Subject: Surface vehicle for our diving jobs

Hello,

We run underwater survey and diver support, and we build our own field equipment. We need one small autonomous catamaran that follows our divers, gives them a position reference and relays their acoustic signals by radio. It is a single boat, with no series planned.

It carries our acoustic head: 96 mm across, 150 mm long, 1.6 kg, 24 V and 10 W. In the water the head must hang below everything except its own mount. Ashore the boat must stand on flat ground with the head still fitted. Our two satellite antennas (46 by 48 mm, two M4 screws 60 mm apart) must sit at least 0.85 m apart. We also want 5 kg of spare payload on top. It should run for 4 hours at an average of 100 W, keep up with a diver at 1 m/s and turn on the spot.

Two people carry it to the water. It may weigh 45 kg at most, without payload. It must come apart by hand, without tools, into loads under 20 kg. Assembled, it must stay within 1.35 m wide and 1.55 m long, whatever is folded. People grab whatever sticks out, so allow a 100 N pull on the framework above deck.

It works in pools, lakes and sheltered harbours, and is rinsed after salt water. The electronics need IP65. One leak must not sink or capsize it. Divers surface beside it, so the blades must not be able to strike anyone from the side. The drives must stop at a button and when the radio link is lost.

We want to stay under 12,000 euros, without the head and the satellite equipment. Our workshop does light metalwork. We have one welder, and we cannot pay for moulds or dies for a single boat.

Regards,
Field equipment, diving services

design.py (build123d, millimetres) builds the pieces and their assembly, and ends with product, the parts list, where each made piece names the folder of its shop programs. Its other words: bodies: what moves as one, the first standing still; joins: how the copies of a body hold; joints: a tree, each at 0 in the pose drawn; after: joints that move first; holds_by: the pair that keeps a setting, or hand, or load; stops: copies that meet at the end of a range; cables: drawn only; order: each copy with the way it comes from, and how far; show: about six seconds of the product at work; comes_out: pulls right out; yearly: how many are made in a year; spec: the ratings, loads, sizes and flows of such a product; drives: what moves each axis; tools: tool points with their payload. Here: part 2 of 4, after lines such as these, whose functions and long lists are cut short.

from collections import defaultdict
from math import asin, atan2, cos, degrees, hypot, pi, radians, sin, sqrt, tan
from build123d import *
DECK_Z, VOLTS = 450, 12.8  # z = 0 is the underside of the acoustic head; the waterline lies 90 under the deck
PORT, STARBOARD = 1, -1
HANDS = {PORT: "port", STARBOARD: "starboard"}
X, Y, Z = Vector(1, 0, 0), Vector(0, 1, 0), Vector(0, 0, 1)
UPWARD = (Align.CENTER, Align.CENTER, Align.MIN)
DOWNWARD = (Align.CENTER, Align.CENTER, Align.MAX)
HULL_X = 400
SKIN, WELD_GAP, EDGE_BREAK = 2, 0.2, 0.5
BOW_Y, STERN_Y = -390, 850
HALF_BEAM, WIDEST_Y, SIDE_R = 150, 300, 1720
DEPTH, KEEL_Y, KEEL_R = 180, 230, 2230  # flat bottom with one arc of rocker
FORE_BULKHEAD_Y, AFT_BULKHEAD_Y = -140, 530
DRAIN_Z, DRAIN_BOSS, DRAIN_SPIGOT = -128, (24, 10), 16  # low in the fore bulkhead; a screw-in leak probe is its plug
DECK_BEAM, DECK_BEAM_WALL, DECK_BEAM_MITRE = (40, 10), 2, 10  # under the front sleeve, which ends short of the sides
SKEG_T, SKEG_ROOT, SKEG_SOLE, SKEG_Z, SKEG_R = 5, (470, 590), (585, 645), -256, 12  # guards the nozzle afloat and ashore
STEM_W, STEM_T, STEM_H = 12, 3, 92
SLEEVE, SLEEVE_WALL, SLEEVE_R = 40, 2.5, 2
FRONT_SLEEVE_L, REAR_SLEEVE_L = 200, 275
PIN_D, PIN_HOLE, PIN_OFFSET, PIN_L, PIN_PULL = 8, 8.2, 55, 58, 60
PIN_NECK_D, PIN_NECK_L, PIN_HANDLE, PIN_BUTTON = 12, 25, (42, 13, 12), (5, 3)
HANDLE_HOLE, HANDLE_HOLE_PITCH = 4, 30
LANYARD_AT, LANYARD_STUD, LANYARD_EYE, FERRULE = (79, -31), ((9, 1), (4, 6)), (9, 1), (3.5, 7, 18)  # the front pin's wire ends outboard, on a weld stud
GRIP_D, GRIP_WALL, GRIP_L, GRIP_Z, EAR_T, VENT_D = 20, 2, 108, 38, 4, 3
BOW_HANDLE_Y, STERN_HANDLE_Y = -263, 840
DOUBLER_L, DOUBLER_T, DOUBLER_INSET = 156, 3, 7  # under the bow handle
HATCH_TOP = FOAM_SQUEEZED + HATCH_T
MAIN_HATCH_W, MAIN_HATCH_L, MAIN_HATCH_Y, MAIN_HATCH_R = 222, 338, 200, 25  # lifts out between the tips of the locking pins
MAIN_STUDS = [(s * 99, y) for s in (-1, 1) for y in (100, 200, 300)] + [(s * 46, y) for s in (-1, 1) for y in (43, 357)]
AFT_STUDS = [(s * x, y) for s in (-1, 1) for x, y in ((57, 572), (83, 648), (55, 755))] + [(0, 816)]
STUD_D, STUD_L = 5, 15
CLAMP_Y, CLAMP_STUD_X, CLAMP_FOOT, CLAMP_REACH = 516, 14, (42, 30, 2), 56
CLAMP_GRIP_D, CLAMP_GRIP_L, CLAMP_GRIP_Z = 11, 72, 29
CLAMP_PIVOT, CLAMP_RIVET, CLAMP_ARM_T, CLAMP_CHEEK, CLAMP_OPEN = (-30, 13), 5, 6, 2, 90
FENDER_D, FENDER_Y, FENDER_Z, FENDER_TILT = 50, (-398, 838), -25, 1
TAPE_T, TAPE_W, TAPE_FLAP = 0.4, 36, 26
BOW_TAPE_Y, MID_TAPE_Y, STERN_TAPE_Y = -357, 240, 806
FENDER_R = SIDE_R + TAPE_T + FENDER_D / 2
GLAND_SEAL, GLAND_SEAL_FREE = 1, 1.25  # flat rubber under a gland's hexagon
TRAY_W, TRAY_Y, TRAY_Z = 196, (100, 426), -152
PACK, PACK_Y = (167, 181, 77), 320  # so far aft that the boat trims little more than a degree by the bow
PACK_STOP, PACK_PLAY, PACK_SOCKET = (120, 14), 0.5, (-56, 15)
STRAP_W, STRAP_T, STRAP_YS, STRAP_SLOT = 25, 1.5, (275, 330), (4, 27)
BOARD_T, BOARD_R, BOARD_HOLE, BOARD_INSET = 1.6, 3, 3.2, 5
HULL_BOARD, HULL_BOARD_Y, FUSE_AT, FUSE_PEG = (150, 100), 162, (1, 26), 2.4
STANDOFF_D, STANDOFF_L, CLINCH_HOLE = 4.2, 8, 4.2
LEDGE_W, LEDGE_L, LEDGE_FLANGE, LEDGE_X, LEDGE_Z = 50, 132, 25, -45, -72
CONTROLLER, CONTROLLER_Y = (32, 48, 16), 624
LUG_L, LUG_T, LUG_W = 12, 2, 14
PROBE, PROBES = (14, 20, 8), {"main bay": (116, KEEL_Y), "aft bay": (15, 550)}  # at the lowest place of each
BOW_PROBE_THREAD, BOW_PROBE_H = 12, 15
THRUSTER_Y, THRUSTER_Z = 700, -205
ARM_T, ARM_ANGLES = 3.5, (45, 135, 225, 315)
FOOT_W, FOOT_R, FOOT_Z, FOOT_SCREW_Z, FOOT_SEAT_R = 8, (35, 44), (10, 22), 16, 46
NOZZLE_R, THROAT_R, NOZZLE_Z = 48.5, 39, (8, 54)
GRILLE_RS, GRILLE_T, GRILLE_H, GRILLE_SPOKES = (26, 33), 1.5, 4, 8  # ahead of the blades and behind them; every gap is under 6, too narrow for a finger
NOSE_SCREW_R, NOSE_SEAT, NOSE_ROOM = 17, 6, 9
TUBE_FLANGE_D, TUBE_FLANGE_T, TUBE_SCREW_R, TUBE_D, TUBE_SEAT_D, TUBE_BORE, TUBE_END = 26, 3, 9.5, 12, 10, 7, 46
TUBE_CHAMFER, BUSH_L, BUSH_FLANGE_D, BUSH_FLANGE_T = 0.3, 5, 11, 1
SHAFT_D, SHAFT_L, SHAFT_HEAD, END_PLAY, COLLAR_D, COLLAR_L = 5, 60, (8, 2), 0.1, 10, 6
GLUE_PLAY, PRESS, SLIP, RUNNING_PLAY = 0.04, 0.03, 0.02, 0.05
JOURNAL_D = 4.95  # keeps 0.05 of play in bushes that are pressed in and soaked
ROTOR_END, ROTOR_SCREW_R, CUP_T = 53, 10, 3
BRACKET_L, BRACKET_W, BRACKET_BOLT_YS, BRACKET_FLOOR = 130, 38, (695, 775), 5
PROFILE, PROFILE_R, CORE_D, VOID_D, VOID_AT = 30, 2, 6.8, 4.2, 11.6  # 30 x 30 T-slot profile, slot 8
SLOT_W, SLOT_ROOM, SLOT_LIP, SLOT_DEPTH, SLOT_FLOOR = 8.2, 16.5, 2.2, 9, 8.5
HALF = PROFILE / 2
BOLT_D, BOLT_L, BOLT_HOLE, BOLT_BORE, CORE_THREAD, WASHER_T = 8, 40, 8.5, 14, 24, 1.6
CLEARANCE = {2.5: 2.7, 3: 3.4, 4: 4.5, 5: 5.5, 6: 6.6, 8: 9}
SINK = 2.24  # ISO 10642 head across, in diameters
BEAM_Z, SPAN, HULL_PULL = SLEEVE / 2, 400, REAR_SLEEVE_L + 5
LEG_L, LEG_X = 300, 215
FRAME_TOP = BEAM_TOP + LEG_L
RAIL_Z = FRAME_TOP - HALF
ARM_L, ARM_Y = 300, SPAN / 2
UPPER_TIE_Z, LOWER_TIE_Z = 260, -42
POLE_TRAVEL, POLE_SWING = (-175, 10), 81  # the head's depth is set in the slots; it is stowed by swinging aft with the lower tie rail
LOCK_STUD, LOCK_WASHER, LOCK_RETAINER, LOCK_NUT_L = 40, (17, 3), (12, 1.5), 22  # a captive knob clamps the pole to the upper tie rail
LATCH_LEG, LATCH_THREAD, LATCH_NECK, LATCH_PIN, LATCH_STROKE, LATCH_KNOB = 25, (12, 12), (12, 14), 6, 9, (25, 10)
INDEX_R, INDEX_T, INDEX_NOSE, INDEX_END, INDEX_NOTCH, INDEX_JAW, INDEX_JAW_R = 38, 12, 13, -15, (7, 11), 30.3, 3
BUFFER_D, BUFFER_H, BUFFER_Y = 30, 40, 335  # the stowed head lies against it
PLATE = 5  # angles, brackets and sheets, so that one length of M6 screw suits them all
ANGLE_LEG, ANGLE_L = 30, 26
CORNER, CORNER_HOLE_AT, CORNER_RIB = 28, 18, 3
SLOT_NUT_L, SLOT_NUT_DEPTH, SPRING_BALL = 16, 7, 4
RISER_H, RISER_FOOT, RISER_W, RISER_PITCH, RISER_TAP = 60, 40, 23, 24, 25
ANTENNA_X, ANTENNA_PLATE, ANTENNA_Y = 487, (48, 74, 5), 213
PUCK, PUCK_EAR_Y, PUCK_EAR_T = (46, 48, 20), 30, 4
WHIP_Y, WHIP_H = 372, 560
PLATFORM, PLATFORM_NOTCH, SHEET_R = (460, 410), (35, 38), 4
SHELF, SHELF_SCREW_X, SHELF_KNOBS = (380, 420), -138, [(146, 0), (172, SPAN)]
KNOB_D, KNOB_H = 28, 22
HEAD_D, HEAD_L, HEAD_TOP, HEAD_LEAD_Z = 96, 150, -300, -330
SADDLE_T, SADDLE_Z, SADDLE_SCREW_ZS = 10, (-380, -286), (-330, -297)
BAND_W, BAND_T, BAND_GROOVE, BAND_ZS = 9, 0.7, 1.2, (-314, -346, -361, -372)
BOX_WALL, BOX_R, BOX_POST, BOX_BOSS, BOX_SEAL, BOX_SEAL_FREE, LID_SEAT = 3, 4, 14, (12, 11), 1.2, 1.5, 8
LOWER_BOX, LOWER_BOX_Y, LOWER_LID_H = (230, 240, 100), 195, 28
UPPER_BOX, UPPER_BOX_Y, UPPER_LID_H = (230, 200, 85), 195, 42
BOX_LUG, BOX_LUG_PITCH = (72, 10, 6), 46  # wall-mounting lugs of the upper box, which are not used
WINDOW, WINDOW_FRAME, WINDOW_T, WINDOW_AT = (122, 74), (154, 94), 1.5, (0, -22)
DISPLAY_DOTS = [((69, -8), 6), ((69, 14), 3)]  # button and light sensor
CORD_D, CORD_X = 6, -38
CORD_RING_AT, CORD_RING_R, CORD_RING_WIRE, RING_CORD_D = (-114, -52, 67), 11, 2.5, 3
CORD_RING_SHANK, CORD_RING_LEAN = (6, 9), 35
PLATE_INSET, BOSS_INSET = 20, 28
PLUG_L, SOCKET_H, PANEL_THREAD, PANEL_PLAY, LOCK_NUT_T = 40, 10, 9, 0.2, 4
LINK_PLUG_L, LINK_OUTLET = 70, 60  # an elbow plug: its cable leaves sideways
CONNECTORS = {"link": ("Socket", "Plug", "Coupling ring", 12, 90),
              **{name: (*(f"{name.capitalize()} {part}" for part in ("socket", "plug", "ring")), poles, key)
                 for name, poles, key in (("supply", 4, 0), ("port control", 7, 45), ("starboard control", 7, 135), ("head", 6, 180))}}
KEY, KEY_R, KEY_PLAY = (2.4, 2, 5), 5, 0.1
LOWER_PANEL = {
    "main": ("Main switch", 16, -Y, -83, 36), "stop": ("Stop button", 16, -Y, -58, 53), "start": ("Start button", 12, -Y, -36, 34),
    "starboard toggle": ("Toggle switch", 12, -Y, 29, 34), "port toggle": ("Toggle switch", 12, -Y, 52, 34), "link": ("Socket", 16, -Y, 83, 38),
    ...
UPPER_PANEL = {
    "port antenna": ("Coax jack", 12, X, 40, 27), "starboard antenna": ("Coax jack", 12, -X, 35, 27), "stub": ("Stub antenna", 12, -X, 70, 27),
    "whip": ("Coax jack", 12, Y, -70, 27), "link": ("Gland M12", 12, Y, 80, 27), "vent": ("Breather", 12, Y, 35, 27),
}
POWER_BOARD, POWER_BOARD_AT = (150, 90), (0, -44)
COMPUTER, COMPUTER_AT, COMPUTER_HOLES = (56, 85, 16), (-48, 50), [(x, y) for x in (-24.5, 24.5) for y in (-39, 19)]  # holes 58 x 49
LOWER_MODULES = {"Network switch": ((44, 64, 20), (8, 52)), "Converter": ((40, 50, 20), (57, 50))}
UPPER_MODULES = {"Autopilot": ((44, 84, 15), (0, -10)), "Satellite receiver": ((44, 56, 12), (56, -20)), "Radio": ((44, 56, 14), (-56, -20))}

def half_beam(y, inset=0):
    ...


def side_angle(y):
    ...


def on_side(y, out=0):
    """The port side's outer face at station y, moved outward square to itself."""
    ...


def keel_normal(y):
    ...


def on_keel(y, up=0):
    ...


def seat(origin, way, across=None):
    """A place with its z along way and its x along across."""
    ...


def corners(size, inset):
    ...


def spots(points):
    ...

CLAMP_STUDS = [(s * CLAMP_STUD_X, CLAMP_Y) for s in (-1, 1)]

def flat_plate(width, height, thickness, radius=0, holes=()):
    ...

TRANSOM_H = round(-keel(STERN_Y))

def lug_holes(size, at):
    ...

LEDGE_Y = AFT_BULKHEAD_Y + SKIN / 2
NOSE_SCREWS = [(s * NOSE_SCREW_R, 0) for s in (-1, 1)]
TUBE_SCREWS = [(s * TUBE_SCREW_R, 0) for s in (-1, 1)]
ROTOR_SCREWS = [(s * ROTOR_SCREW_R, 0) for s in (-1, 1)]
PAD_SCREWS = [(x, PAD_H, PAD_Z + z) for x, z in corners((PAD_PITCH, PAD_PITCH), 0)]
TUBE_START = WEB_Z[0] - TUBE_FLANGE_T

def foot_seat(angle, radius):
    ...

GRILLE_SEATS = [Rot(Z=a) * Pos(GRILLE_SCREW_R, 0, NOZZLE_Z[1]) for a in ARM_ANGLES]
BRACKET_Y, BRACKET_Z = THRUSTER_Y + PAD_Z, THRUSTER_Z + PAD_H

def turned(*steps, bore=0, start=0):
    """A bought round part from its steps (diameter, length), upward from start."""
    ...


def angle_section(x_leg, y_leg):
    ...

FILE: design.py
def make_latch_angle():
    section = angle_section(LATCH_LEG, LATCH_LEG)
    with BuildPart() as angle:
        extrude(section, amount=ANGLE_L / 2, both=True)
        with Locations(seat((HALF, PLATE, 0), Y)):
            CounterSinkHole(CLEARANCE[6] / 2, SINK * 6 / 2, PLATE, 90)
        with Locations(seat((PLATE, HALF, 0), X)):
            Hole((LATCH_THREAD[0] + PANEL_PLAY) / 2, PLATE)
    return angle.part


NOTCH_ANGLES = (90, 90 - POLE_SWING)


def index_outline(notched=True):
    """Its x runs aft and its y up, from the pivot. The jaws take the lower tie rail; the latch pin rides on the rim from notch to notch."""
    low, (width, depth) = -HALF - PLATE, INDEX_NOTCH
    with BuildSketch(mode=Mode.PRIVATE) as outline:
        with BuildLine():
            rim = CenterArc((0, 0), INDEX_R, INDEX_END, 90 - INDEX_END + degrees(asin(INDEX_NOSE / INDEX_R)))
            Polyline(rim @ 1, (-INDEX_NOSE, low), (-low, low), rim @ 0)
        make_face()
        with Locations((1, -HALF)):
            RectangleRounded(PROFILE, INDEX_JAW, INDEX_JAW_R, align=(Align.CENTER, Align.MIN), mode=Mode.SUBTRACT)
            Rectangle(PROFILE, INDEX_JAW, align=(Align.MAX, Align.MIN), mode=Mode.SUBTRACT)
        if notched:
            with Locations([Rot(Z=angle) * Pos(INDEX_R) for angle in NOTCH_ANGLES]):
                SlotOverall(2 * depth, width, mode=Mode.SUBTRACT)
            fillet([v for v in outline.vertices() if abs(Vector(v).length - INDEX_R) < 0.01], EDGE_BREAK)
    return outline.sketch


def make_index_plate():
    outline = index_outline()
    with BuildPart() as plate:
        extrude(outline, amount=INDEX_T / 2, both=True)
        with Locations(seat((0, -HALF - PLATE, 0), -Y)):
            Hole(CLEARANCE[6] / 2, PLATE)
    return plate.part


def make_riser():
    section = angle_section(RISER_FOOT, RISER_H)
    with BuildPart() as riser:
        extrude(section, amount=RISER_W / 2, both=True)
        with Locations(seat((0, RISER_H - HALF, 0), -X)):
            CounterSinkHole(CLEARANCE[6] / 2, SINK * 6 / 2, PLATE, 90)
        with Locations(seat((RISER_TAP, 0, 0), -Y)):
            Hole(4 / 2, PLATE)
    return riser.part


RISER_Y = ARM_Y - HALF - PLATE
RISER_SCREWS = [(s * RISER_PITCH / 2, RISER_Y + RISER_TAP - ANTENNA_Y) for s in (-1, 1)]
PUCK_SCREWS = [(0, s * PUCK_EAR_Y) for s in (-1, 1)]


def make_antenna_plate():
    width, length, thickness = ANTENNA_PLATE
    with BuildPart() as plate:
        with BuildSketch():
            RectangleRounded(width, length, 1)
        extrude(amount=thickness)
        with spots((x, y, thickness) for x, y in RISER_SCREWS):
            CounterSinkHole(CLEARANCE[4] / 2, SINK * 4 / 2, thickness, 90)
        with spots((x, y, thickness) for x, y in PUCK_SCREWS):
            Hole(4 / 2, thickness)
    return plate.part


def box_posts(size):
    return corners(size, BOX_POST / 2)


PLATFORM_SCREWS = [(s * LEG_X, 0) for s in HANDS]
PLATFORM_HOLES = [(p, CLEARANCE[6]) for p in PLATFORM_SCREWS] + [((x, y + UPPER_BOX_Y - SPAN / 2), CLEARANCE[4]) for x, y in box_posts(UPPER_BOX)]
SHELF_SCREWS = [(SHELF_SCREW_X, y) for y in (0, SPAN)]
SHELF_HOLES = [((x, y - SPAN / 2), CLEARANCE[6]) for x, y in [*SHELF_SCREWS, *SHELF_KNOBS, (0, BUFFER_Y)]] + [((x, y + LOWER_BOX_Y - SPAN / 2), CLEARANCE[4]) for x, y in box_posts(LOWER_BOX)]


def make_platform():
    with BuildPart() as platform:
        with BuildSketch():
            Rectangle(*PLATFORM)
            with spots(corners(PLATFORM, 0)):  # the notches' round corners
                RectangleRounded(2 * PLATFORM_NOTCH[0], 2 * PLATFORM_NOTCH[1], SHEET_R, mode=Mode.SUBTRACT)
            for at, d in PLATFORM_HOLES:
                with Locations(at):
                    Circle(d / 2, mode=Mode.SUBTRACT)
        extrude(amount=PLATE)
    return platform.part


def make_shelf():
    return flat_plate(*SHELF, PLATE, SHEET_R, SHELF_HOLES)


def make_head_saddle():
    """Lies with y = 0 on the pole's rear face; the bands run in grooves under it."""
    low, high = SADDLE_Z
    with BuildPart() as saddle:
        with BuildSketch(Plane.XY.offset(low)):
            Rectangle(PROFILE, SADDLE_T + 5, align=(Align.CENTER, Align.MIN))
            with Locations((0, SADDLE_T + HEAD_D / 2)):
                Circle(HEAD_D / 2, mode=Mode.SUBTRACT)
        extrude(amount=high - low)
        with spots((0, 0, z) for z in BAND_ZS):
            Box(PROFILE, 2 * BAND_GROOVE, BAND_W + EDGE_BREAK, mode=Mode.SUBTRACT)
        with Locations([seat((0, PLATE + SADDLE_T, z), Y) for z in SADDLE_SCREW_ZS]):
            CounterBoreHole(CLEARANCE[6] / 2, 6, SADDLE_T, PLATE + SADDLE_T)
    return saddle.part


def plate_holes(size, standoffs, modules):
    return ([(p, CLEARANCE[4]) for p in corners(size, BOSS_INSET)] + [(p, STANDOFF_D) for p in standoffs]
            + [(p, CLINCH_HOLE) for module in modules.values() for p in lug_holes(*module)])


POWER_STANDOFFS = [(POWER_BOARD_AT[0] + x, POWER_BOARD_AT[1] + y) for x, y in corners(POWER_BOARD, BOARD_INSET)]
COMPUTER_STANDOFFS = [(COMPUTER_AT[0] + x, COMPUTER_AT[1] + y) for x, y in COMPUTER_HOLES]


def make_lower_box_plate():
    holes = plate_holes(LOWER_BOX, POWER_STANDOFFS + COMPUTER_STANDOFFS, LOWER_MODULES)
    return flat_plate(LOWER_BOX[0] - 2 * PLATE_INSET, LOWER_BOX[1] - 2 * PLATE_INSET, SKIN, SHEET_R, holes)


def make_upper_box_plate():
    return flat_plate(UPPER_BOX[0] - 2 * PLATE_INSET, UPPER_BOX[1] - 2 * PLATE_INSET, SKIN, SHEET_R, plate_holes(UPPER_BOX, [], UPPER_MODULES))


# ---------------------------------------------------------------- bought: enclosures and what sits in them
def panel_seat(size, way, along, height):
    return seat((way.X * size[0] / 2 + abs(way.Y) * along, way.Y * size[1] / 2 + abs(way.X) * along, height), way)


def lid_screws(size, middle):
    return box_posts(size) + [(0, s * (size[1] - BOX_POST) / 2) for s in (-1, 1) if middle]


def box_rim(size, middle):
    with BuildSketch(mode=Mode.PRIVATE) as rim:
        Rectangle(*size[:2])
        Rectangle(size[0] - 2 * BOX_WALL, size[1] - 2 * BOX_WALL, mode=Mode.SUBTRACT)
        with spots(lid_screws(size, middle)):
            Rectangle(BOX_POST, BOX_POST)
        RectangleRounded(*size[:2], BOX_R, mode=Mode.INTERSECT)
    return rim.sketch


BOX_THREAD = 10


def box_base(size, lid_h, panel, middle, lugs=False):
    height, rim = size[2] - lid_h - BOX_SEAL, box_rim(size, middle)
    with BuildPart() as base:
        with BuildSketch():
            RectangleRounded(*size[:2], BOX_R)
        extrude(amount=BOX_WALL)
        extrude(rim, amount=height, dir=(0, 0, 1))
        if lugs:
            width, reach, thickness = BOX_LUG
            with BuildSketch():
                RectangleRounded(width, size[1] + 2 * reach, BOX_R)
                Rectangle(*size[:2], mode=Mode.SUBTRACT)
                with GridLocations(BOX_LUG_PITCH, size[1] + 2 * reach, 2, 2):
                    SlotOverall(reach + CLEARANCE[4], CLEARANCE[4], rotation=90, mode=Mode.SUBTRACT)
            extrude(amount=thickness)
        with spots(corners(size, BOSS_INSET)):
            Cylinder(BOX_BOSS[0] / 2, BOX_BOSS[1], align=UPWARD)
        with spots((x, y, BOX_BOSS[1]) for x, y in corners(size, BOSS_INSET)):
            Hole(4 / 2, BOX_BOSS[1] - BOX_WALL)
        with spots((x, y, height) for x, y in lid_screws(size, middle)):
            Hole(4 / 2, BOX_THREAD)
        with spots(box_posts(size)):
            Cylinder(4 / 2, BOX_THREAD, align=UPWARD, mode=Mode.SUBTRACT)
        for _, thread, *where in panel.values():
            with Locations(panel_seat(size, *where)):
                Hole((thread + PANEL_PLAY) / 2, BOX_WALL)
    return base.part


def box_lid(size, height, middle, window=False):
    rim = box_rim(size, middle)
    with BuildPart() as lid:
        with BuildSketch(Plane.XY.offset(height)):
            RectangleRounded(*size[:2], BOX_R)
        extrude(amount=-BOX_WALL)
        extrude(rim, amount=height, dir=(0, 0, 1))
        chamfer(lid.edges().group_by(Axis.Z)[-1], 1)
        with spots((x, y, height) for x, y in lid_screws(size, middle)):
            CounterBoreHole(CLEARANCE[4] / 2, 4, height - LID_SEAT, height)
        if window:
            for outline, depth in ((WINDOW_FRAME, WINDOW_T), (WINDOW, BOX_WALL)):
                with BuildSketch(Plane.XY.offset(height)), Locations(WINDOW_AT):
                    RectangleRounded(outline[0] + EDGE_BREAK, outline[1] + EDGE_BREAK, 8 if depth == WINDOW_T else 1)
                extrude(amount=-depth, mode=Mode.SUBTRACT)
    return lid.part


def box_seal(size, middle):
    rim = box_rim(size, middle)
    with BuildPart() as seal:
        extrude(rim, amount=BOX_SEAL_FREE, dir=(0, 0, 1))
        with spots((x, y, BOX_SEAL_FREE) for x, y in lid_screws(size, middle)):
            Hole(CLEARANCE[4] / 2, BOX_SEAL_FREE)
    return seal.part


def make_lower_box():
    return box_base(LOWER_BOX, LOWER_LID_H, LOWER_PANEL, False)


def make_lower_lid():
    return box_lid(LOWER_BOX, LOWER_LID_H, False)


def make_lower_seal():
    return box_seal(LOWER_BOX, False)


def make_upper_box():
    return box_base(UPPER_BOX, UPPER_LID_H, UPPER_PANEL, True, lugs=True)


def make_upper_lid():
    return box_lid(UPPER_BOX, UPPER_LID_H, True, window=True)


def make_upper_seal():
    return box_seal(UPPER_BOX, True)


def make_display_frame():
    with BuildPart() as frame:
        with BuildSketch():
            RectangleRounded(*WINDOW_FRAME, 8)
            RectangleRounded(*WINDOW, 1, mode=Mode.SUBTRACT)
        extrude(amount=WINDOW_T)
        for (x, y), d in DISPLAY_DOTS:
            with Locations((x, y, WINDOW_T)):
                Hole(d / 2, EDGE_BREAK)
    return frame.part


DISPLAY_T = 8


def make_display():
    with BuildPart() as display:
        with BuildSketch(Plane.XY.offset(WINDOW_T)):
            RectangleRounded(*WINDOW, 1)
        extrude(amount=-DISPLAY_T)
    return display.part


def module(size):
    """A cased module with a screw lug at each end and two sockets on top."""
    with BuildPart() as case:
        with BuildSketch():
            RectangleRounded(*size[:2], 3)
        extrude(amount=size[2])
        with BuildSketch():
            RectangleRounded(LUG_W, size[1] + 2 * LUG_L, 3)
            with spots(lug_holes(size, (0, 0))):
                Circle(CLEARANCE[3] / 2, mode=Mode.SUBTRACT)
        extrude(amount=LUG_T)
        with spots((0, s * size[1] / 4, size[2]) for s in (-1, 1)):
            Box(size[0] - 10, 8, 6, mode=Mode.SUBTRACT)
    return case.part


def make_computer():
    width, length, height = COMPUTER
    card = flat_plate(width, length, BOARD_T, BOARD_R, [(p, CLEARANCE[2.5]) for p in COMPUTER_HOLES])
    with BuildPart() as computer:
        add(card)
        with spots((x, length / 2 - 9, BOARD_T) for x in (-18, 0, 18)):  # USB and Ethernet sockets
            Box(15, 18, height - BOARD_T, align=UPWARD)
        with Locations((0, -12, BOARD_T)):  # heat sink
            Box(18, 18, 8, align=UPWARD)
        with Locations((3.5 - width / 2, -10, BOARD_T)):  # pin header
            Box(5, 50, 8, align=UPWARD)
    return computer.part


def make_battery_pack():
    with BuildPart() as pack:
        Box(*PACK, align=UPWARD)
        fillet(pack.edges().filter_by(Axis.Z), 6)
        with Locations((PACK_SOCKET[0], PACK_SOCKET[1] - PACK[1] / 2, PACK[2])):  # XT60 socket
            Box(16, 8, 8, align=UPWARD)
    return pack.part


def make_battery_strap():
    with BuildPart() as strap:
        with BuildSketch(Plane.XZ), Locations((0, (PACK[2] - SKIN) / 2)):
            RectangleRounded(PACK[0] + 2 * STRAP_T, PACK[2] + SKIN + 2 * STRAP_T, STRAP_T)
            Rectangle(PACK[0], PACK[2] + SKIN, mode=Mode.SUBTRACT)
        extrude(amount=STRAP_W / 2, both=True)
        with Locations((PACK[0] / 4, 0, PACK[2] + STRAP_T)):  # cam buckle
            Box(35, STRAP_W + 6, 8, align=UPWARD)
    return strap.part


def make_leak_probe():
    return flat_plate(*PROBE, 2)


def make_bow_probe():
    stem = turned((8, 6), (12, BOW_PROBE_THREAD), (12, BOW_PROBE_H), start=-6 - BOW_PROBE_THREAD)
    with BuildPart() as probe:
        add(stem)
        with BuildSketch():
            RegularPolygon(17 / 2, 6, major_radius=False)
        extrude(amount=6)
    return probe.part


# Switches, buttons and plugs are drawn whole, in one piece with their moving parts
def make_main_switch():
    stem = turned((14, 14), (16, PANEL_THREAD), (20, 24), start=-14 - PANEL_THREAD)
    with BuildPart() as switch:
        add(stem)
        chamfer(switch.edges().group_by(Axis.Z)[-1], 2)
        with BuildSketch():
            RectangleRounded(29, 29, 7, rotation=45)
        extrude(amount=4)
        with Locations((0, 0, 24)):
            Box(18, 5, 6, align=UPWARD)
    return switch.part


def make_stop_button():
    return turned((14, 14), (16, PANEL_THREAD), (19, 2), (13, 3), start=-14 - PANEL_THREAD)


def make_start_button():
    return turned((10, 10), (12, PANEL_THREAD), (14.5, 2), (9, 2), start=-10 - PANEL_THREAD)


def make_toggle_switch():
    stem = turned((10, 12), (12, PANEL_THREAD), (15, 3), (11, 4), start=-12 - PANEL_THREAD)
    with BuildPart() as switch:
        add(stem)
        with Locations(Pos(0, 0, 5) * Rot(X=15)):
            Cone(4, 2.8, 17, align=UPWARD)
    return switch.part


def key_seat(connector):
    return Rot(Z=CONNECTORS[connector][-1]) * Pos(KEY_R, 0, SOCKET_H)


def panel_socket(connector):
    shell = turned((13, 5), (16, PANEL_THREAD), (22, 3), (16, SOCKET_H - 3), start=-5 - PANEL_THREAD)
    with BuildPart() as socket:
        add(shell)
        with Locations(key_seat(connector)):
            Box(*[side + 2 * KEY_PLAY for side in KEY], align=DOWNWARD, mode=Mode.SUBTRACT)
    return socket.part


def cable_plug(connector, length=PLUG_L):
    shell = turned((16, 10), (19, length - SOCKET_H - 18), (12 if length == PLUG_L else 18, 8), start=SOCKET_H)
    with BuildPart() as plug:
        add(shell)
        with Locations(key_seat(connector)):
            Box(*KEY, align=DOWNWARD)
    return plug.part


def make_socket():
    return panel_socket("link")


def make_plug():
    return cable_plug("link", LINK_PLUG_L)


def make_coupling_ring():
    return turned((21, 16), bore=16, start=SOCKET_H - 6)


ISOLATOR_BODY, ISOLATOR_NECK, ISOLATOR_STUD = (36, 32), 9, (9, 8)


def make_isolator():
    """Goes through the deck from below; its two terminal studs point down."""
    case = turned(ISOLATOR_BODY, (22, ISOLATOR_NECK), (19, 4), start=-ISOLATOR_BODY[1])
    with BuildPart() as isolator:
        add(case)
        with Locations((0, 0, ISOLATOR_NECK + 4)):
            Box(18, 5, 9, align=UPWARD)
        with spots((s * ISOLATOR_STUD[0], 0, -ISOLATOR_BODY[1]) for s in (-1, 1)):
            Cylinder(3, ISOLATOR_STUD[1], align=DOWNWARD)
    return isolator.part


def make_charge_socket():
    return turned((13, 5), (16, PANEL_THREAD), (22, 3), (16, 2), (20, 11), start=-5 - PANEL_THREAD)


def make_breather():
    return turned((12, PANEL_THREAD), (17, 3), (13, 1), (17, 3), start=-PANEL_THREAD)


JACK_L = 26


def make_coax_jack():
    return turned((6, 6), (12, PANEL_THREAD), (16, 3), (10, 5), (14, 10), (6, JACK_L - 18), start=-6 - PANEL_THREAD)


def make_stub_antenna():
    stem = turned((6, 6), (12, PANEL_THREAD), (16, 3), (10, 35), start=-6 - PANEL_THREAD)
    with BuildPart() as antenna:
        add(stem)
        with Locations(seat((0, 0, 33), -Y)):
            Cone(4.5, 2.5, 88, align=UPWARD)
    return antenna.part


def make_whip_antenna():
    with BuildPart() as whip:
        with BuildSketch(Plane.XZ):
            Polygon((0, BOX_THREAD), (3, BOX_THREAD), (3, 0), (10, 0), (10, 14), (17, 14), (17, 22), (9, 36), (4.5, 38), (3.5, 62), (2, 63), (2, 235), (3.2, 236),
                    (3.2, 264), (1.5, 265), (1.5, WHIP_H), (0, WHIP_H), align=None)
        revolve(axis=Axis.Z)
        for z, radius, turns, pitch in ((163, 14, 2, 8), (312, 5, 4, 7)):  # loading coils, as rings
            with spots((radius / 2, 0, z + k * pitch) for k in range(turns)):
                Box(radius, 2, 2)
            with spots((0, 0, z + k * pitch) for k in range(turns)):
                Torus(radius, 1.5)
    return whip.part


def make_satellite_antenna():
    with BuildPart() as puck:
        with BuildSketch():
            RectangleRounded(*PUCK[:2], 10)
        extrude(amount=PUCK[2])
        fillet(puck.edges().group_by(Axis.Z)[-1], 7)
        with BuildSketch():
            SlotCenterToCenter(2 * PUCK_EAR_Y, 11, rotation=90)
            with spots(PUCK_SCREWS):
                Circle(CLEARANCE[4] / 2, mode=Mode.SUBTRACT)
        extrude(amount=PUCK_EAR_T)
    return puck.part


HEAD_LEAD_R = HEAD_D / 2 + 12


def make_acoustic_head():
    with BuildPart() as head:
        Cylinder(HEAD_D / 2, HEAD_L, align=DOWNWARD)
        fillet(head.edges().filter_by(GeomType.CIRCLE), 5)
        with Locations(seat((0, 0, HEAD_LEAD_Z - HEAD_TOP), -X)):  # wet-mate connector
            Cylinder(7, HEAD_LEAD_R, align=UPWARD)
    return head.part


def make_hose_clamp():
    """Round the head and through the saddle's groove; the head's axis is the origin."""
    radius, back = HEAD_D / 2, BAND_GROOVE - SADDLE_T - HEAD_D / 2
    touch = atan2(back, HALF) + (pi / 2 - asin(radius / hypot(HALF, back)))
    tangent = (radius * cos(touch), radius * sin(touch))
    with BuildSketch() as inside:
        Circle(radius)
        Polygon((-HALF, back), (HALF, back), tangent, (-tangent[0], tangent[1]), align=None)
    with BuildPart() as clamp:
        with BuildSketch():
            add(inside.sketch)
            offset(amount=BAND_T)
            with Locations((radius + 4.5, 0)):  # worm housing
                Rectangle(8, 22)
            add(inside.sketch, mode=Mode.SUBTRACT)
        extrude(amount=BAND_W / 2, both=True)
        with BuildSketch(Plane.XZ.offset(11)), Locations((radius + 4.5, 0)):  # the worm's head
            RegularPolygon(7 / 2, 6, major_radius=False)
        extrude(amount=5)
    return clamp.part


def cord_loop(d, *corners_inside):
    """A closed cord, drawn taut round these corners."""
    with BuildSketch() as loop:
        Polygon(*corners_inside, align=None)
        offset(amount=d / 2, kind=Kind.INTERSECTION)
        fillet(loop.vertices(), d / 2 + 1)
    path = loop.sketch.faces()[0].outer_wire()
    with BuildPart() as cord:
        with BuildSketch(Plane(origin=path @ 0, z_dir=path % 0)):
            Circle(d / 2)
        sweep(path=path)
    return cord.part


def make_shock_cord():
    top, half_box = FRAME_TOP + PLATE + UPPER_BOX[2], UPPER_BOX[1] / 2
    return cord_loop(CORD_D, (-HALF, RAIL_Z - HALF), (SPAN + HALF, RAIL_Z - HALF), (SPAN + HALF, FRAME_TOP), (UPPER_BOX_Y + half_box, top),
                     (UPPER_BOX_Y - half_box, top), (-HALF, FRAME_TOP))


def make_ring_cord():
    """Round the upper tie rail and through the ring."""
    (_, y, z), front, low, high = CORD_RING_AT, -PROFILE - HALF, UPPER_TIE_Z - HALF, UPPER_TIE_Z + HALF
    eye = z + CORD_RING_R - CORD_RING_WIRE
    return cord_loop(RING_CORD_D, (y - CORD_RING_WIRE, eye), (y + CORD_RING_WIRE, eye), (-HALF, low), (-HALF, high), (front, high))


# ---------------------------------------------------------------- bought: deck gear
FENDER_ARC = degrees(side_angle(FENDER_Y[1]) - side_angle(FENDER_Y[0]))


def make_fender():
    with BuildPart() as fender:
        with BuildSketch(Plane.XZ.rotated((0, 0, -FENDER_ARC / 2))), Locations((FENDER_R, 0)):
            Circle(FENDER_D / 2)
        revolve(axis=Axis.Z, revolution_arc=FENDER_ARC)
        fillet(fender.edges().filter_by(lambda e: e.is_closed), 3)
    return fender.part


def fender_height(y):
    return FENDER_Z + (on_side(y, FENDER_D / 2).Y - WIDEST_Y) * tan(radians(FENDER_TILT))

def tape_section(y, lies_on):
    """A strip that lies along these points (outward from the side, height), then runs up to the fender and round it."""
    centre, radius = Vector(FENDER_R - SIDE_R, fender_height(y)), FENDER_D / 2
    to_centre = centre - Vector(*lies_on[-1])
    lean = atan2(to_centre.Y, to_centre.X) + asin(radius / to_centre.length)
    line = [*lies_on, (centre.X - radius * sin(lean), centre.Y + radius * cos(lean))]
    with BuildSketch(mode=Mode.PRIVATE) as section:
        Polygon(*line, *[(u, z + TAPE_T) for u, z in line[::-1]], align=None)
        with Locations(centre):
            Circle(radius + TAPE_T)
            Circle(radius, mode=Mode.SUBTRACT)
    return section.sketch


def tape(y, lies_on):
    section = Plane.XZ * tape_section(y, lies_on)
    with BuildPart() as strip:
        extrude(section, amount=TAPE_W / 2, both=True)
    return strip.part


def make_mid_tape():
    hatch_edge = MAIN_HATCH_W / 2 - half_beam(MID_TAPE_Y) + 1
    return tape(MID_TAPE_Y, [(hatch_edge - 30, HATCH_TOP), (hatch_edge, HATCH_TOP), (hatch_edge + 8, 0), (1, 0)])


def make_stern_tape():
    return tape(STERN_TAPE_Y, [(-44, HATCH_TOP), (-12, HATCH_TOP)])


def tape_seat(y, hand):
    p, a = on_side(y), degrees(side_angle(y))
    return Pos(hand * p.X, p.Y) * Rot(Z=a if hand == PORT else 180 - a)


def make_port_bow_tape():
    """Crosses the foredeck and is folded down the inboard side."""
    strip = tape_seat(BOW_TAPE_Y, PORT) * tape(BOW_TAPE_Y, [(-90, 0), (EDGE_BREAK, 0)])
    far_side = (SIDE_R - HALF_BEAM, WIDEST_Y, 0)
    with BuildPart() as flap:
        with Locations(tape_seat(BOW_TAPE_Y, PORT) * Pos(-55, 0, TAPE_T)):
            Box(70, TAPE_W, TAPE_FLAP, align=DOWNWARD)
        with Locations(far_side):
            Cylinder(SIDE_R, DEPTH, mode=Mode.SUBTRACT)
    with BuildPart() as bow_tape:
        add([strip, flap.part])
        with Locations(far_side):
            Cylinder(SIDE_R + TAPE_T, DEPTH, mode=Mode.INTERSECT)
    return bow_tape.part


def make_starboard_bow_tape():
    port = make_port_bow_tape()
    with BuildPart() as bow_tape:
        add(mirror(port, Plane.YZ, mode=Mode.PRIVATE))
    return bow_tape.part


def make_locking_pin():
    """Two balls behind its tip lock it until its button is pressed; they and the plunger are inside the unit"""
    shank = turned((PIN_D, PIN_L), (PIN_NECK_D, PIN_NECK_L), (PIN_BUTTON[0], PIN_HANDLE[2] + PIN_BUTTON[1]), start=-PIN_L)
    with BuildPart() as pin:
        add(shank)
        chamfer(pin.edges().group_by(Axis.Z)[0], 1)
    return pin.part


def make_pin_handle():
    length, width, thickness = PIN_HANDLE
    with BuildPart() as handle:
        with BuildSketch(Plane.XY.offset(PIN_NECK_L)):
            SlotOverall(length, width - 4)
            Ellipse(length / 2 - 5, width / 2)
            Circle(PIN_BUTTON[0] / 2, mode=Mode.SUBTRACT)
            with GridLocations(HANDLE_HOLE_PITCH, 0, 2, 1):
                Circle(HANDLE_HOLE / 2, mode=Mode.SUBTRACT)
        extrude(amount=thickness)
    return handle.part


def make_lanyard_eye():
    (across, thickness), (ferrule, start, end) = LANYARD_EYE, FERRULE
    with BuildPart() as eye:
        with BuildSketch():
            Circle(across / 2)
            Rectangle(start + 2, ferrule - 1, align=(Align.MIN, Align.CENTER))
            Circle(CLEARANCE[4] / 2, mode=Mode.SUBTRACT)
        extrude(amount=thickness)
        with Locations(seat((start, 0, thickness), X)):
            Cylinder(ferrule / 2, end - start, align=UPWARD)
    return eye.part


CLAMP_HEEL = CLAMP_PIVOT[1] - CLAMP_FOOT[2]  # the open arm stands on the foot with its heel


def make_toggle_clamp():
    """The fixed part: foot, cheeks and pivot rivet. The links that lock it past centre are inside the unit"""
    foot = flat_plate(*CLAMP_FOOT, 3, [((s * CLAMP_STUD_X, 0), CLEARANCE[STUD_D]) for s in (-1, 1)])
    (y, z), gap, floor = CLAMP_PIVOT, CLAMP_ARM_T + 2 * KEY_PLAY, CLAMP_FOOT[2]
    with BuildPart() as clamp:
        add(foot)
        with BuildSketch(Plane.YZ):
            Polygon((y - 15, 0), (14, 0), (14, 18), (y - 5, 18), (y - 15, floor + 1), align=None)
        extrude(amount=gap / 2 + CLAMP_CHEEK, both=True)
        with Locations((0, 0, floor)):
            Box(gap, 2 * CLAMP_REACH, CLAMP_GRIP_Z, align=UPWARD, mode=Mode.SUBTRACT)
        with Locations(seat((0, y, z), X), seat((0, 7, 9), X)):
            Cylinder(CLAMP_RIVET / 2, gap + 2 * CLAMP_CHEEK + 2)
    return clamp.part


def make_clamp_arm():
    """The moving part: lever and hold-down arm with its spindle."""
    (y, z), top = CLAMP_PIVOT, CLAMP_GRIP_Z - CLAMP_GRIP_D / 2
    with BuildPart() as arm:
        with BuildSketch(Plane.YZ):
            Polygon((y - 6, z - 5), (y + 6, z - 5), (y + 16, 14), (CLAMP_REACH + 5, 14), (CLAMP_REACH + 5, 20), (10, 20), (2, top), (y - CLAMP_HEEL, top),
                    (y - CLAMP_HEEL, z + 3), align=None)
            with Locations(CLAMP_PIVOT):
                Circle((CLAMP_RIVET + KEY_PLAY) / 2, mode=Mode.SUBTRACT)
        extrude(amount=CLAMP_ARM_T / 2, both=True)
        with Locations((0, CLAMP_REACH, HATCH_TOP)):  # spindle and pad
            Cylinder(5, 4, align=UPWARD)
            Cylinder(2.5, 21, align=UPWARD)
    return arm.part


def make_clamp_grip():
    with BuildPart() as grip:
        with Locations(seat((0, 0, CLAMP_GRIP_Z), Y)):
            Cylinder(CLAMP_GRIP_D / 2, CLAMP_GRIP_L)
        fillet(grip.edges().filter_by(GeomType.CIRCLE), 3)
    return grip.part


EYE_SHANK = 13


def make_eye_bolt():
    """DIN 580 M8."""
    stem = turned((BOLT_D, EYE_SHANK), (20, 6), start=-EYE_SHANK)
    with BuildPart() as eye:
        add(stem)
        with Locations(seat((0, 0, 19), Y)):
            Torus(14, 4)
    return eye.part


def make_cord_ring():
    with BuildPart() as ring:
        Torus(CORD_RING_R, CORD_RING_WIRE)
        with Locations(Rot(Z=-CORD_RING_LEAN) * seat((0, CORD_RING_R, 0), Y)):
            Cylinder(CORD_RING_SHANK[0] / 2, CORD_RING_SHANK[1], align=UPWARD)
    return ring.part


def make_knob(stud=12):
    stem = turned((6, stud), (16, KNOB_H - 12), (KNOB_D, 12), start=-stud)
    with BuildPart() as knob:
        add(stem)
        fillet(knob.edges().group_by(Axis.Z)[-1], 4)
        chamfer(knob.edges().group_by(Axis.Z)[0], EDGE_BREAK)
    return knob.part


def make_latch_body():
    """The fixed part of the index plunger. The spring that drives the pin out is inside the unit"""
    stem = turned(LATCH_THREAD, LATCH_NECK, start=-LATCH_THREAD[1])
    with BuildPart() as body:
        add(stem)
        with BuildSketch():
            RegularPolygon(17 / 2, 6, major_radius=False)
        extrude(amount=5)
        Cylinder((LATCH_PIN + RUNNING_PLAY) / 2, 2 * LATCH_NECK[1], mode=Mode.SUBTRACT)
    return body.part


def make_latch_pin():
    """The moving part: pin and knob."""
    out = LATCH_THREAD[1] + LATCH_STROKE
    stem = turned((LATCH_PIN, out + LATCH_NECK[1]), (14, 8), LATCH_KNOB, start=-out)
    with BuildPart() as pin:
        add(stem)
        fillet(pin.edges().group_by(Axis.Z)[-1], 5)
        chamfer(pin.edges().group_by(Axis.Z)[0], EDGE_BREAK)
    return pin.part


def make_buffer():
    with BuildPart() as buffer:
        Cylinder(BUFFER_D / 2, BUFFER_H, align=DOWNWARD)
        Hole(6 / 2, BOX_THREAD)
    return buffer.part


def make_corner_bracket():
    section = angle_section(CORNER, CORNER)
    with BuildPart() as bracket:
        extrude(section, amount=CORNER / 2, both=True)
        with BuildSketch(Plane.XY.offset(-CORNER / 2), Plane.XY.offset(CORNER / 2 - CORNER_RIB)):
            Polygon((PLATE, PLATE), (CORNER, PLATE), (PLATE, CORNER), align=None)
        extrude(amount=CORNER_RIB)
        with Locations(seat((CORNER_HOLE_AT, PLATE, 0), Y), seat((PLATE, CORNER_HOLE_AT, 0), X)):
            Hole(CLEARANCE[6] / 2, PLATE)
    return bracket.part


def make_slot_nut(length=SLOT_NUT_L):
    """z = 0 is the profile's face, x runs along the slot."""
    flank = [(3.9, -0.6), (3.9, -SLOT_LIP), (6.5, -SLOT_LIP), (6.5, -5.8), (5.3, -SLOT_NUT_DEPTH)]
    with BuildPart() as nut:
        with BuildSketch(Plane.YZ):
            Polygon(*[(-y, z) for y, z in flank], *flank[::-1], align=None)
        extrude(amount=length / 2, both=True)
        Hole(6 / 2, SLOT_NUT_DEPTH)
    return nut.part


def make_sprung_slot_nut():
    """Its ball presses on the slot's floor, so that it keeps its place while the knob is out."""
    plain = make_slot_nut(LOCK_NUT_L)
    with BuildPart() as nut:
        add(plain)
        with Locations((LOCK_NUT_L / 2 - SPRING_BALL, 0, SPRING_BALL / 2 - SLOT_DEPTH)):
            Cylinder(SPRING_BALL / 2, SPRING_BALL)
    return nut.part


# ---------------------------------------------------------------- standard fasteners
def screw(d, length, head, key=0, tip=0.6):
    """head: the outline (radius, z) from the shank's top round to the crown; key: the hexagon socket across flats."""
    top = head[-1][1]
    with BuildPart() as part:
        with BuildSketch(Plane.XZ):
            Polygon((0, -length), (d / 2 - tip, -length), (d / 2, tip - length), *head, (0, top), align=None)
        revolve(axis=Axis.Z)
        if key:
            with BuildSketch(Plane.XY.offset(top)):
                RegularPolygon(key / 2, 6, major_radius=False)
            extrude(amount=-0.55 * key, mode=Mode.SUBTRACT)
    return part.part


def cap_screw(d, length):
    head, key = {3: (5.5, 2.5), 4: (7, 3), 5: (8.5, 4), 6: (10, 5), 8: (13, 6)}[d]
    return screw(d, length, [(d / 2, 0), (head / 2, 0), (head / 2, 0.9 * d), (head / 2 - 0.1 * d, d)], key, min(0.12 * d, 0.6))


def button_screw(d, length):
    head, key = {3: (5.7, 2), 4: (7.6, 2.5), 6: (10.5, 4), 8: (14, 5)}[d]
    return screw(d, length, [(d / 2, 0), (head / 2, 0), (head / 2, 0.08 * d), (0.45 * head, 0.22 * d), (0.34 * head, 0.43 * d), (0.23 * head, 0.55 * d)], key, min(0.12 * d, 0.6))


def countersunk_screw(d, length):
    return screw(d, length, [(d / 2, -(SINK - 1) * d / 2), (SINK * d / 2, 0)], {4: 2.5, 6: 4}[d], 0.1 * d)


def pan_screw(d, length, head, height, tip):
    return screw(d, length, [(d / 2, 0), (head / 2, 0), (head / 2, height / 2), (0.31 * head, height)], 0, tip)


def set_screw(d, length):
    return screw(d, length, [(d / 2, 0)], d / 2, 0.12 * d)


def nut(d, flats, height, collar=None):
    """collar: (diameter, from, to) of a flange or of a nylon ring."""
    with BuildPart() as part:
        with BuildSketch():
            RegularPolygon(flats / 2, 6, major_radius=False)
        extrude(amount=height)
        if collar:
            with Locations((0, 0, collar[1])):
                Cylinder(collar[0] / 2, collar[2] - collar[1], align=UPWARD)
        Cylinder(d / 2, 3 * height, mode=Mode.SUBTRACT)
    return part.part


GLAND_THREAD, GLAND_H = 8, {12: 22, 16: 25}


def gland(d):
    flats, cap, bore = {12: (15, 16.7, 6.4), 16: (19, 21.2, 8.4)}[d]
    stem = turned((d, GLAND_THREAD), (0.95 * d, 5.5), (cap, GLAND_H[d] - 5.5), start=-GLAND_THREAD)
    with BuildPart() as part:
        add(stem)
        chamfer(part.edges().group_by(Axis.Z)[-1], 4.5, 2.3)
        with BuildSketch():
            RegularPolygon(flats / 2, 6, major_radius=False)
        extrude(amount=3.5)
        Cylinder(bore / 2, 3 * GLAND_H[d], mode=Mode.SUBTRACT)
    return part.part


# ================================================================ where each copy stands, and in which order it goes on
AFLOAT = Pos(0, 0, DECK_Z)
PLACES, BODIES, JOINS, SLOT_NUTS = defaultdict(list), defaultdict(list), [], defaultdict(list)


def place(piece, at, body="frame"):
    PLACES[piece].append(AFLOAT * at)
    name = f"{piece}-{len(PLACES[piece])}"
    BODIES[body].append(name)
    return name


def where(copy):
    piece, _, number = copy.rpartition("-")
    return PLACES[piece][int(number) - 1]


def axis_of(copy):
    return Plane(where(copy)).z_dir


def listed(vector):
    return [round(v, 4) + 0.0 for v in vector]


def afloat(point):
    return listed(Vector(point) + Z * DECK_Z)


def put(copies, way=None, travel=40, **more):
    """A step of the assembly; a copy comes down its own axis unless a way is given."""
    copies = [copies] if isinstance(copies, str) else copies
    if more:
        return {"put": copies, **more}
    return {"put": copies, "from": listed(way or axis_of(copies[0])), "travel": travel}


def along(copies, *moves):
    return put(copies, path=[listed(m) for m in moves])


def group(name, first, *steps):
    return {"group": name, "steps": [{"put": [first]}, *steps]}


def join(kind, copy, *others):
    JOINS.extend([copy, other, kind] for other in others)


def wall_part(piece, thread, at, wall, body="frame"):
    """A part that goes through a wall from outside, and its lock nut behind."""
    return place(piece, at, body), place(f"Lock nut M{thread}", at * Pos(0, 0, -wall) * Rot(X=180), body)


def sealed_part(piece, thread, at, wall, body="frame"):
    """A part in a wall, on its flat seal. Gives the group of these two, its name, and the lock nut."""
    seal = place(f"Gland seal M{thread}", at, body)
    part, lock = wall_part(piece, thread, at * Pos(0, 0, GLAND_SEAL), wall + GLAND_SEAL, body)
    name = part.replace("-", " ")
    return group(name, part, put(seal, -axis_of(part), 18)), "@" + name, lock


def sealed_gland(thread, at, wall, body):
    return sealed_part(f"Gland M{thread}", thread, at, wall, body)


def mount_card(piece, at, plate, holes, body, screw_piece="Button screw M3x6", standoff="Standoff M3"):
    """A board on clinched standoffs; at: the plate's underside under the board's middle. Gives the step for the plate and those for the board."""
    standoffs = [place(standoff, at * Pos(x, y), body) for x, y in holes]
    card = place(piece, at * Pos(0, 0, STANDOFF_L), body)
    screws = [place(screw_piece, at * Pos(x, y, STANDOFF_L + BOARD_T), body) for x, y in holes]
    join("press", plate, *standoffs)
    return put(standoffs, -Z, 15), [put(card, Z, 180), put(screws, Z, 180)]


def mount_module(piece, at, plate, size, body):
    """A module on two clinch nuts, as for mount_card."""
    nuts = [place("Clinch nut M3", at * Pos(x, y) * Rot(X=180), body) for x, y in lug_holes(size, (0, 0))]
    case = place(piece, at * Pos(0, 0, SKIN), body)
    screws = [place("Button screw M3x6", at * Pos(x, y, SKIN + LUG_T), body) for x, y in lug_holes(size, (0, 0))]
    join("press", plate, *nuts)
    return put(nuts, -Z, 10), [put(case, Z, 100), put(screws, Z, 100)]


# ---------------------------------------------------------------- thruster
def thruster_seat(hand):
    return seat((hand * HULL_X, THRUSTER_Y, THRUSTER_Z), Y, -X)


def build_thruster(hand, bottom):
    side, at, hull = HANDS[hand], thruster_seat(hand), Pos(hand * HULL_X)
    fixed = lambda piece, spot=Pos(): place(piece, at * spot, f"{side} hull")
    turning = lambda piece, spot=Pos(): place(piece, at * spot, f"{side} rotor")
    forward = Rot(X=180)

    base, tube, stator = fixed("Stator base"), fixed("Bearing tube"), fixed("Motor stator")
    tube_screws = [fixed("Tapping screw 2.9x9.5", Pos(x, y, TUBE_START) * forward) for x, y in TUBE_SCREWS]
    front_bush, rear_bush = fixed("Bush", Pos(0, 0, TUBE_START) * forward), fixed("Bush", Pos(0, 0, TUBE_END))
    join("press", tube, front_bush, rear_bush)
    join("glue", tube, stator)

    rotor_base, ring = turning("Rotor base"), turning("Motor rotor")
    shaft = turning("Shaft", Pos(0, 0, ROTOR_END - SHAFT_L))
    collar_z = TUBE_START - BUSH_FLANGE_T - END_PLAY - COLLAR_L / 2
    collar, grub = turning("Shaft collar", Pos(0, 0, collar_z)), turning("Set screw M3x3", seat((0, -JOURNAL_D / 2 - 3, collar_z), -Y))
    propeller = turning(f"{side.title()} propeller")
    cup_screws = [turning("Button screw M3x8", Pos(x, y, ROTOR_END + CUP_T)) for x, y in ROTOR_SCREWS]
    join("press", rotor_base, shaft)
    join("glue", rotor_base, ring, *cup_screws)  # the screws go in with threadlocker
    join("glue", collar, grub)

    nozzle, nose = fixed("Nozzle"), fixed("Nose cone")
    inserts = [fixed("Insert M3", seat(p, Y)) for p in PAD_SCREWS]
    foot_screws = [fixed("Tapping screw 2.9x9.5", foot_seat(a, FOOT_SEAT_R)) for a in ARM_ANGLES]
    grille, grille_inserts = fixed("Grille", Pos(0, 0, NOZZLE_Z[1])), [fixed("Insert M3", s) for s in GRILLE_SEATS]
    grille_screws = [fixed("Button screw M3x8", s * Pos(0, 0, GRILLE_H)) for s in GRILLE_SEATS]
    nose_screws = [fixed("Tapping screw 2.9x13", Pos(x, y, -NOSE_SEAT) * forward) for x, y in NOSE_SCREWS]
    bracket = place("Thruster bracket", hull * Pos(0, BRACKET_Y, BRACKET_Z), f"{side} hull")
    pad_screws = [fixed("Cap screw M3x10", seat(Vector(p) + Y * BRACKET_FLOOR, Y)) for p in PAD_SCREWS]
    hull_inserts = [place("Insert M5", hull * seat(on_keel(y), keel_normal(y)), f"{side} hull") for y in BRACKET_BOLT_YS]
    join("press", nozzle, *inserts, *grille_inserts)  # the knurled inserts are melted in
    join("press", bracket, *hull_inserts)  # stainless, melted in likewise
    join("glue", bottom, bracket)  # bedded in sealant, which keeps the water from inserts and bolts

    return group(
        f"{side} thruster", base,
        group(f"{side} bearing tube", tube, put(front_bush, travel=15)), put(f"@{side} bearing tube", -Y, 45), put(tube_screws, travel=20),
        put(stator, Y, 25), put(rear_bush, travel=15),
        group(f"{side} rotor", rotor_base, put(shaft, Y, SHAFT_L + 5), put(ring, -Y, 50)), put(f"@{side} rotor", Y, 50),
        put(collar, -Y, 15), put(grub, travel=25), put(propeller, Y, 35), put(cup_screws, travel=15),
        group(f"{side} nozzle", nozzle, put(inserts, travel=12), put(grille_inserts, travel=12)), put(f"@{side} nozzle", Y, 50), *[put(s, travel=15) for s in foot_screws],
        put(grille, Y, 40), put(grille_screws, travel=15),
        put(nose, -Y, 15), put(nose_screws, travel=45),
        group(f"{side} bracket", bracket, *[put(i, travel=15) for i in hull_inserts]), put(f"@{side} bracket", Z, 20), put(pad_screws, travel=45))


# ---------------------------------------------------------------- hull
def pin_seat(hand, beam):
    way = Y if beam else -Y
    return seat(Vector(hand * (HULL_X - PIN_OFFSET), beam * SPAN, BEAM_Z) + way * (SLEEVE / 2), way)


def lanyard_seat(hand):
    return Pos(hand * LANYARD_AT[0], LANYARD_AT[1]) * Rot(Z=90 + 90 * hand)


DRAIN_SEAT = seat((0, FORE_BULKHEAD_Y + SKIN / 2, DRAIN_Z), Y)


def weld_hull(hand, on):
    """The weldment, TIG but for one stud; its steps, and what is fitted to its trays later.

    It is built on its deck. The bottom goes on last, and is welded to the bulkheads downhand through the hatches.
    """
    side, body, hull = HANDS[hand], f"{HANDS[hand]} hull", Pos(hand * HULL_X)
    upright = lambda y, z=0: seat((0, y, z), -Y)
    bottom, port, starboard = on("Bottom"), on("Port side"), on("Starboard side")
    fore, aft = on("Fore bulkhead", upright(FORE_BULKHEAD_Y + SKIN / 2)), on("Aft bulkhead", upright(AFT_BULKHEAD_Y + SKIN / 2))
    tray, ledge = on("Battery tray", Pos(0, 0, TRAY_Z)), on("Controller ledge", Pos(LEDGE_X, LEDGE_Y, LEDGE_Z))
    stem, transom = on("Stem bar", upright(BOW_Y, -STEM_H / 2)), on("Transom", upright(STERN_Y + SKIN, -TRANSOM_H / 2))
    skeg = on("Skeg", seat((-SKEG_T / 2, 0, 0), X))
    stops = [on("Pack stop", upright(PACK_Y + s * (PACK[1] / 2 + PACK_PLAY + SKIN / 2) + SKIN / 2, TRAY_Z + SKIN + PACK_STOP[1] / 2)) for s in (-1, 1)]
    deck, doubler = on("Deck", Pos(0, 0, -SKIN)), on("Handle doubler", Pos(0, 0, -SKIN - DOUBLER_T))
    deck_beam = on("Deck beam", seat((0, 0, -SKIN - DECK_BEAM[1] / 2), X))
    studs = [on("Stud M5", Pos(x, y, -SKIN)) for x, y in MAIN_STUDS + AFT_STUDS + CLAMP_STUDS]
    standoffs, fit_board = mount_card("Hull board", hull * Pos(0, HULL_BOARD_Y, TRAY_Z), tray, corners(HULL_BOARD, BOARD_INSET), body)
    clinch_nuts, fit_controller = mount_module("Speed controller", hull * Pos(LEDGE_X, CONTROLLER_Y, LEDGE_Z), ledge, CONTROLLER, body)
    join("press", deck, *studs)
    anchor = on("Weld stud M4", lanyard_seat(hand))
    drain = on("Drain boss", DRAIN_SEAT)
    join("weld", deck, doubler, deck_beam, anchor, fore, aft)
    join("weld", fore, drain)
    join("weld", bottom, fore, aft, tray, skeg)
    join("weld", tray, *stops)
    join("weld", aft, ledge)
    for plating in (port, starboard):
        join("weld", plating, bottom, fore, aft, stem, transom, deck, deck_beam)
    join("weld", transom, bottom, deck)
    join("weld", stem, bottom, deck)
    steps = [
        {"put": [deck]}, put(studs, -Z, 20), put(doubler, -Z, 20), put(deck_beam, -Z, 20), put(anchor),
        group(f"{side} fore bulkhead", fore, put(drain, travel=15)), put(f"@{side} fore bulkhead", -Z, 30), put(aft, -Z, 30),
        group(f"{side} ledge", ledge, clinch_nuts), put(f"@{side} ledge", Y, 40),
        put(port, X, 60), put(starboard, -X, 60), put(stem, -Y, 20), put(transom, Y, 20),
        group(f"{side} bottom", bottom, put(skeg, -Z, 30), group(f"{side} tray", tray, standoffs, put(stops, Z, 20)), put(f"@{side} tray", Z, 60)),
        put(f"@{side} bottom", -Z, 100),
    ]
    liners = []
    for beam, (end, length) in enumerate((("Front", FRONT_SLEEVE_L), ("Rear", REAR_SLEEVE_L))):  # sleeve and boss are drilled first, and welded on dummy beams and pins
        at = seat((0, beam * SPAN, BEAM_Z), X * hand, Z)
        tube, cap = on(f"{end} sleeve", at), on("Sleeve cap", at * Pos(0, 0, length / 2))
        boss = place("Pin boss", pin_seat(hand, beam), body)
        join("weld", tube, cap, boss, deck)
        join("weld", cap, deck)
        lining, bed = on(f"{end} liner", at), on(f"{end} glue bed", at)
        join("glue", bed, tube, lining)
        liners += [put(lining, X * -hand, length + 5), put(bed, in_place="poured")]
        steps += [group(tube.replace("-", " "), tube, put(cap, travel=15), put(boss, travel=15)), put("@" + tube.replace("-", " "), Z, 30)]
    for y, way in ((BOW_HANDLE_Y, Y), (STERN_HANDLE_Y, X)):
        at = seat((0, y, GRIP_Z), way, -Z)
        grip, ears = on("Handle grip", at), [on("Handle ear", at * Pos(0, 0, z)) for z in (GRIP_L / 2, -GRIP_L / 2 - EAR_T)]
        join("weld", grip, *ears)
        join("weld", deck, *ears)
        steps += [group(grip.replace("-", " "), grip, put(ears[0], way, 15), put(ears[1], -way, 15)), put("@" + grip.replace("-", " "), Z, 30)]
    return steps + liners, fit_board + fit_controller, (bottom, deck, stem, tray, fore, deck_beam)
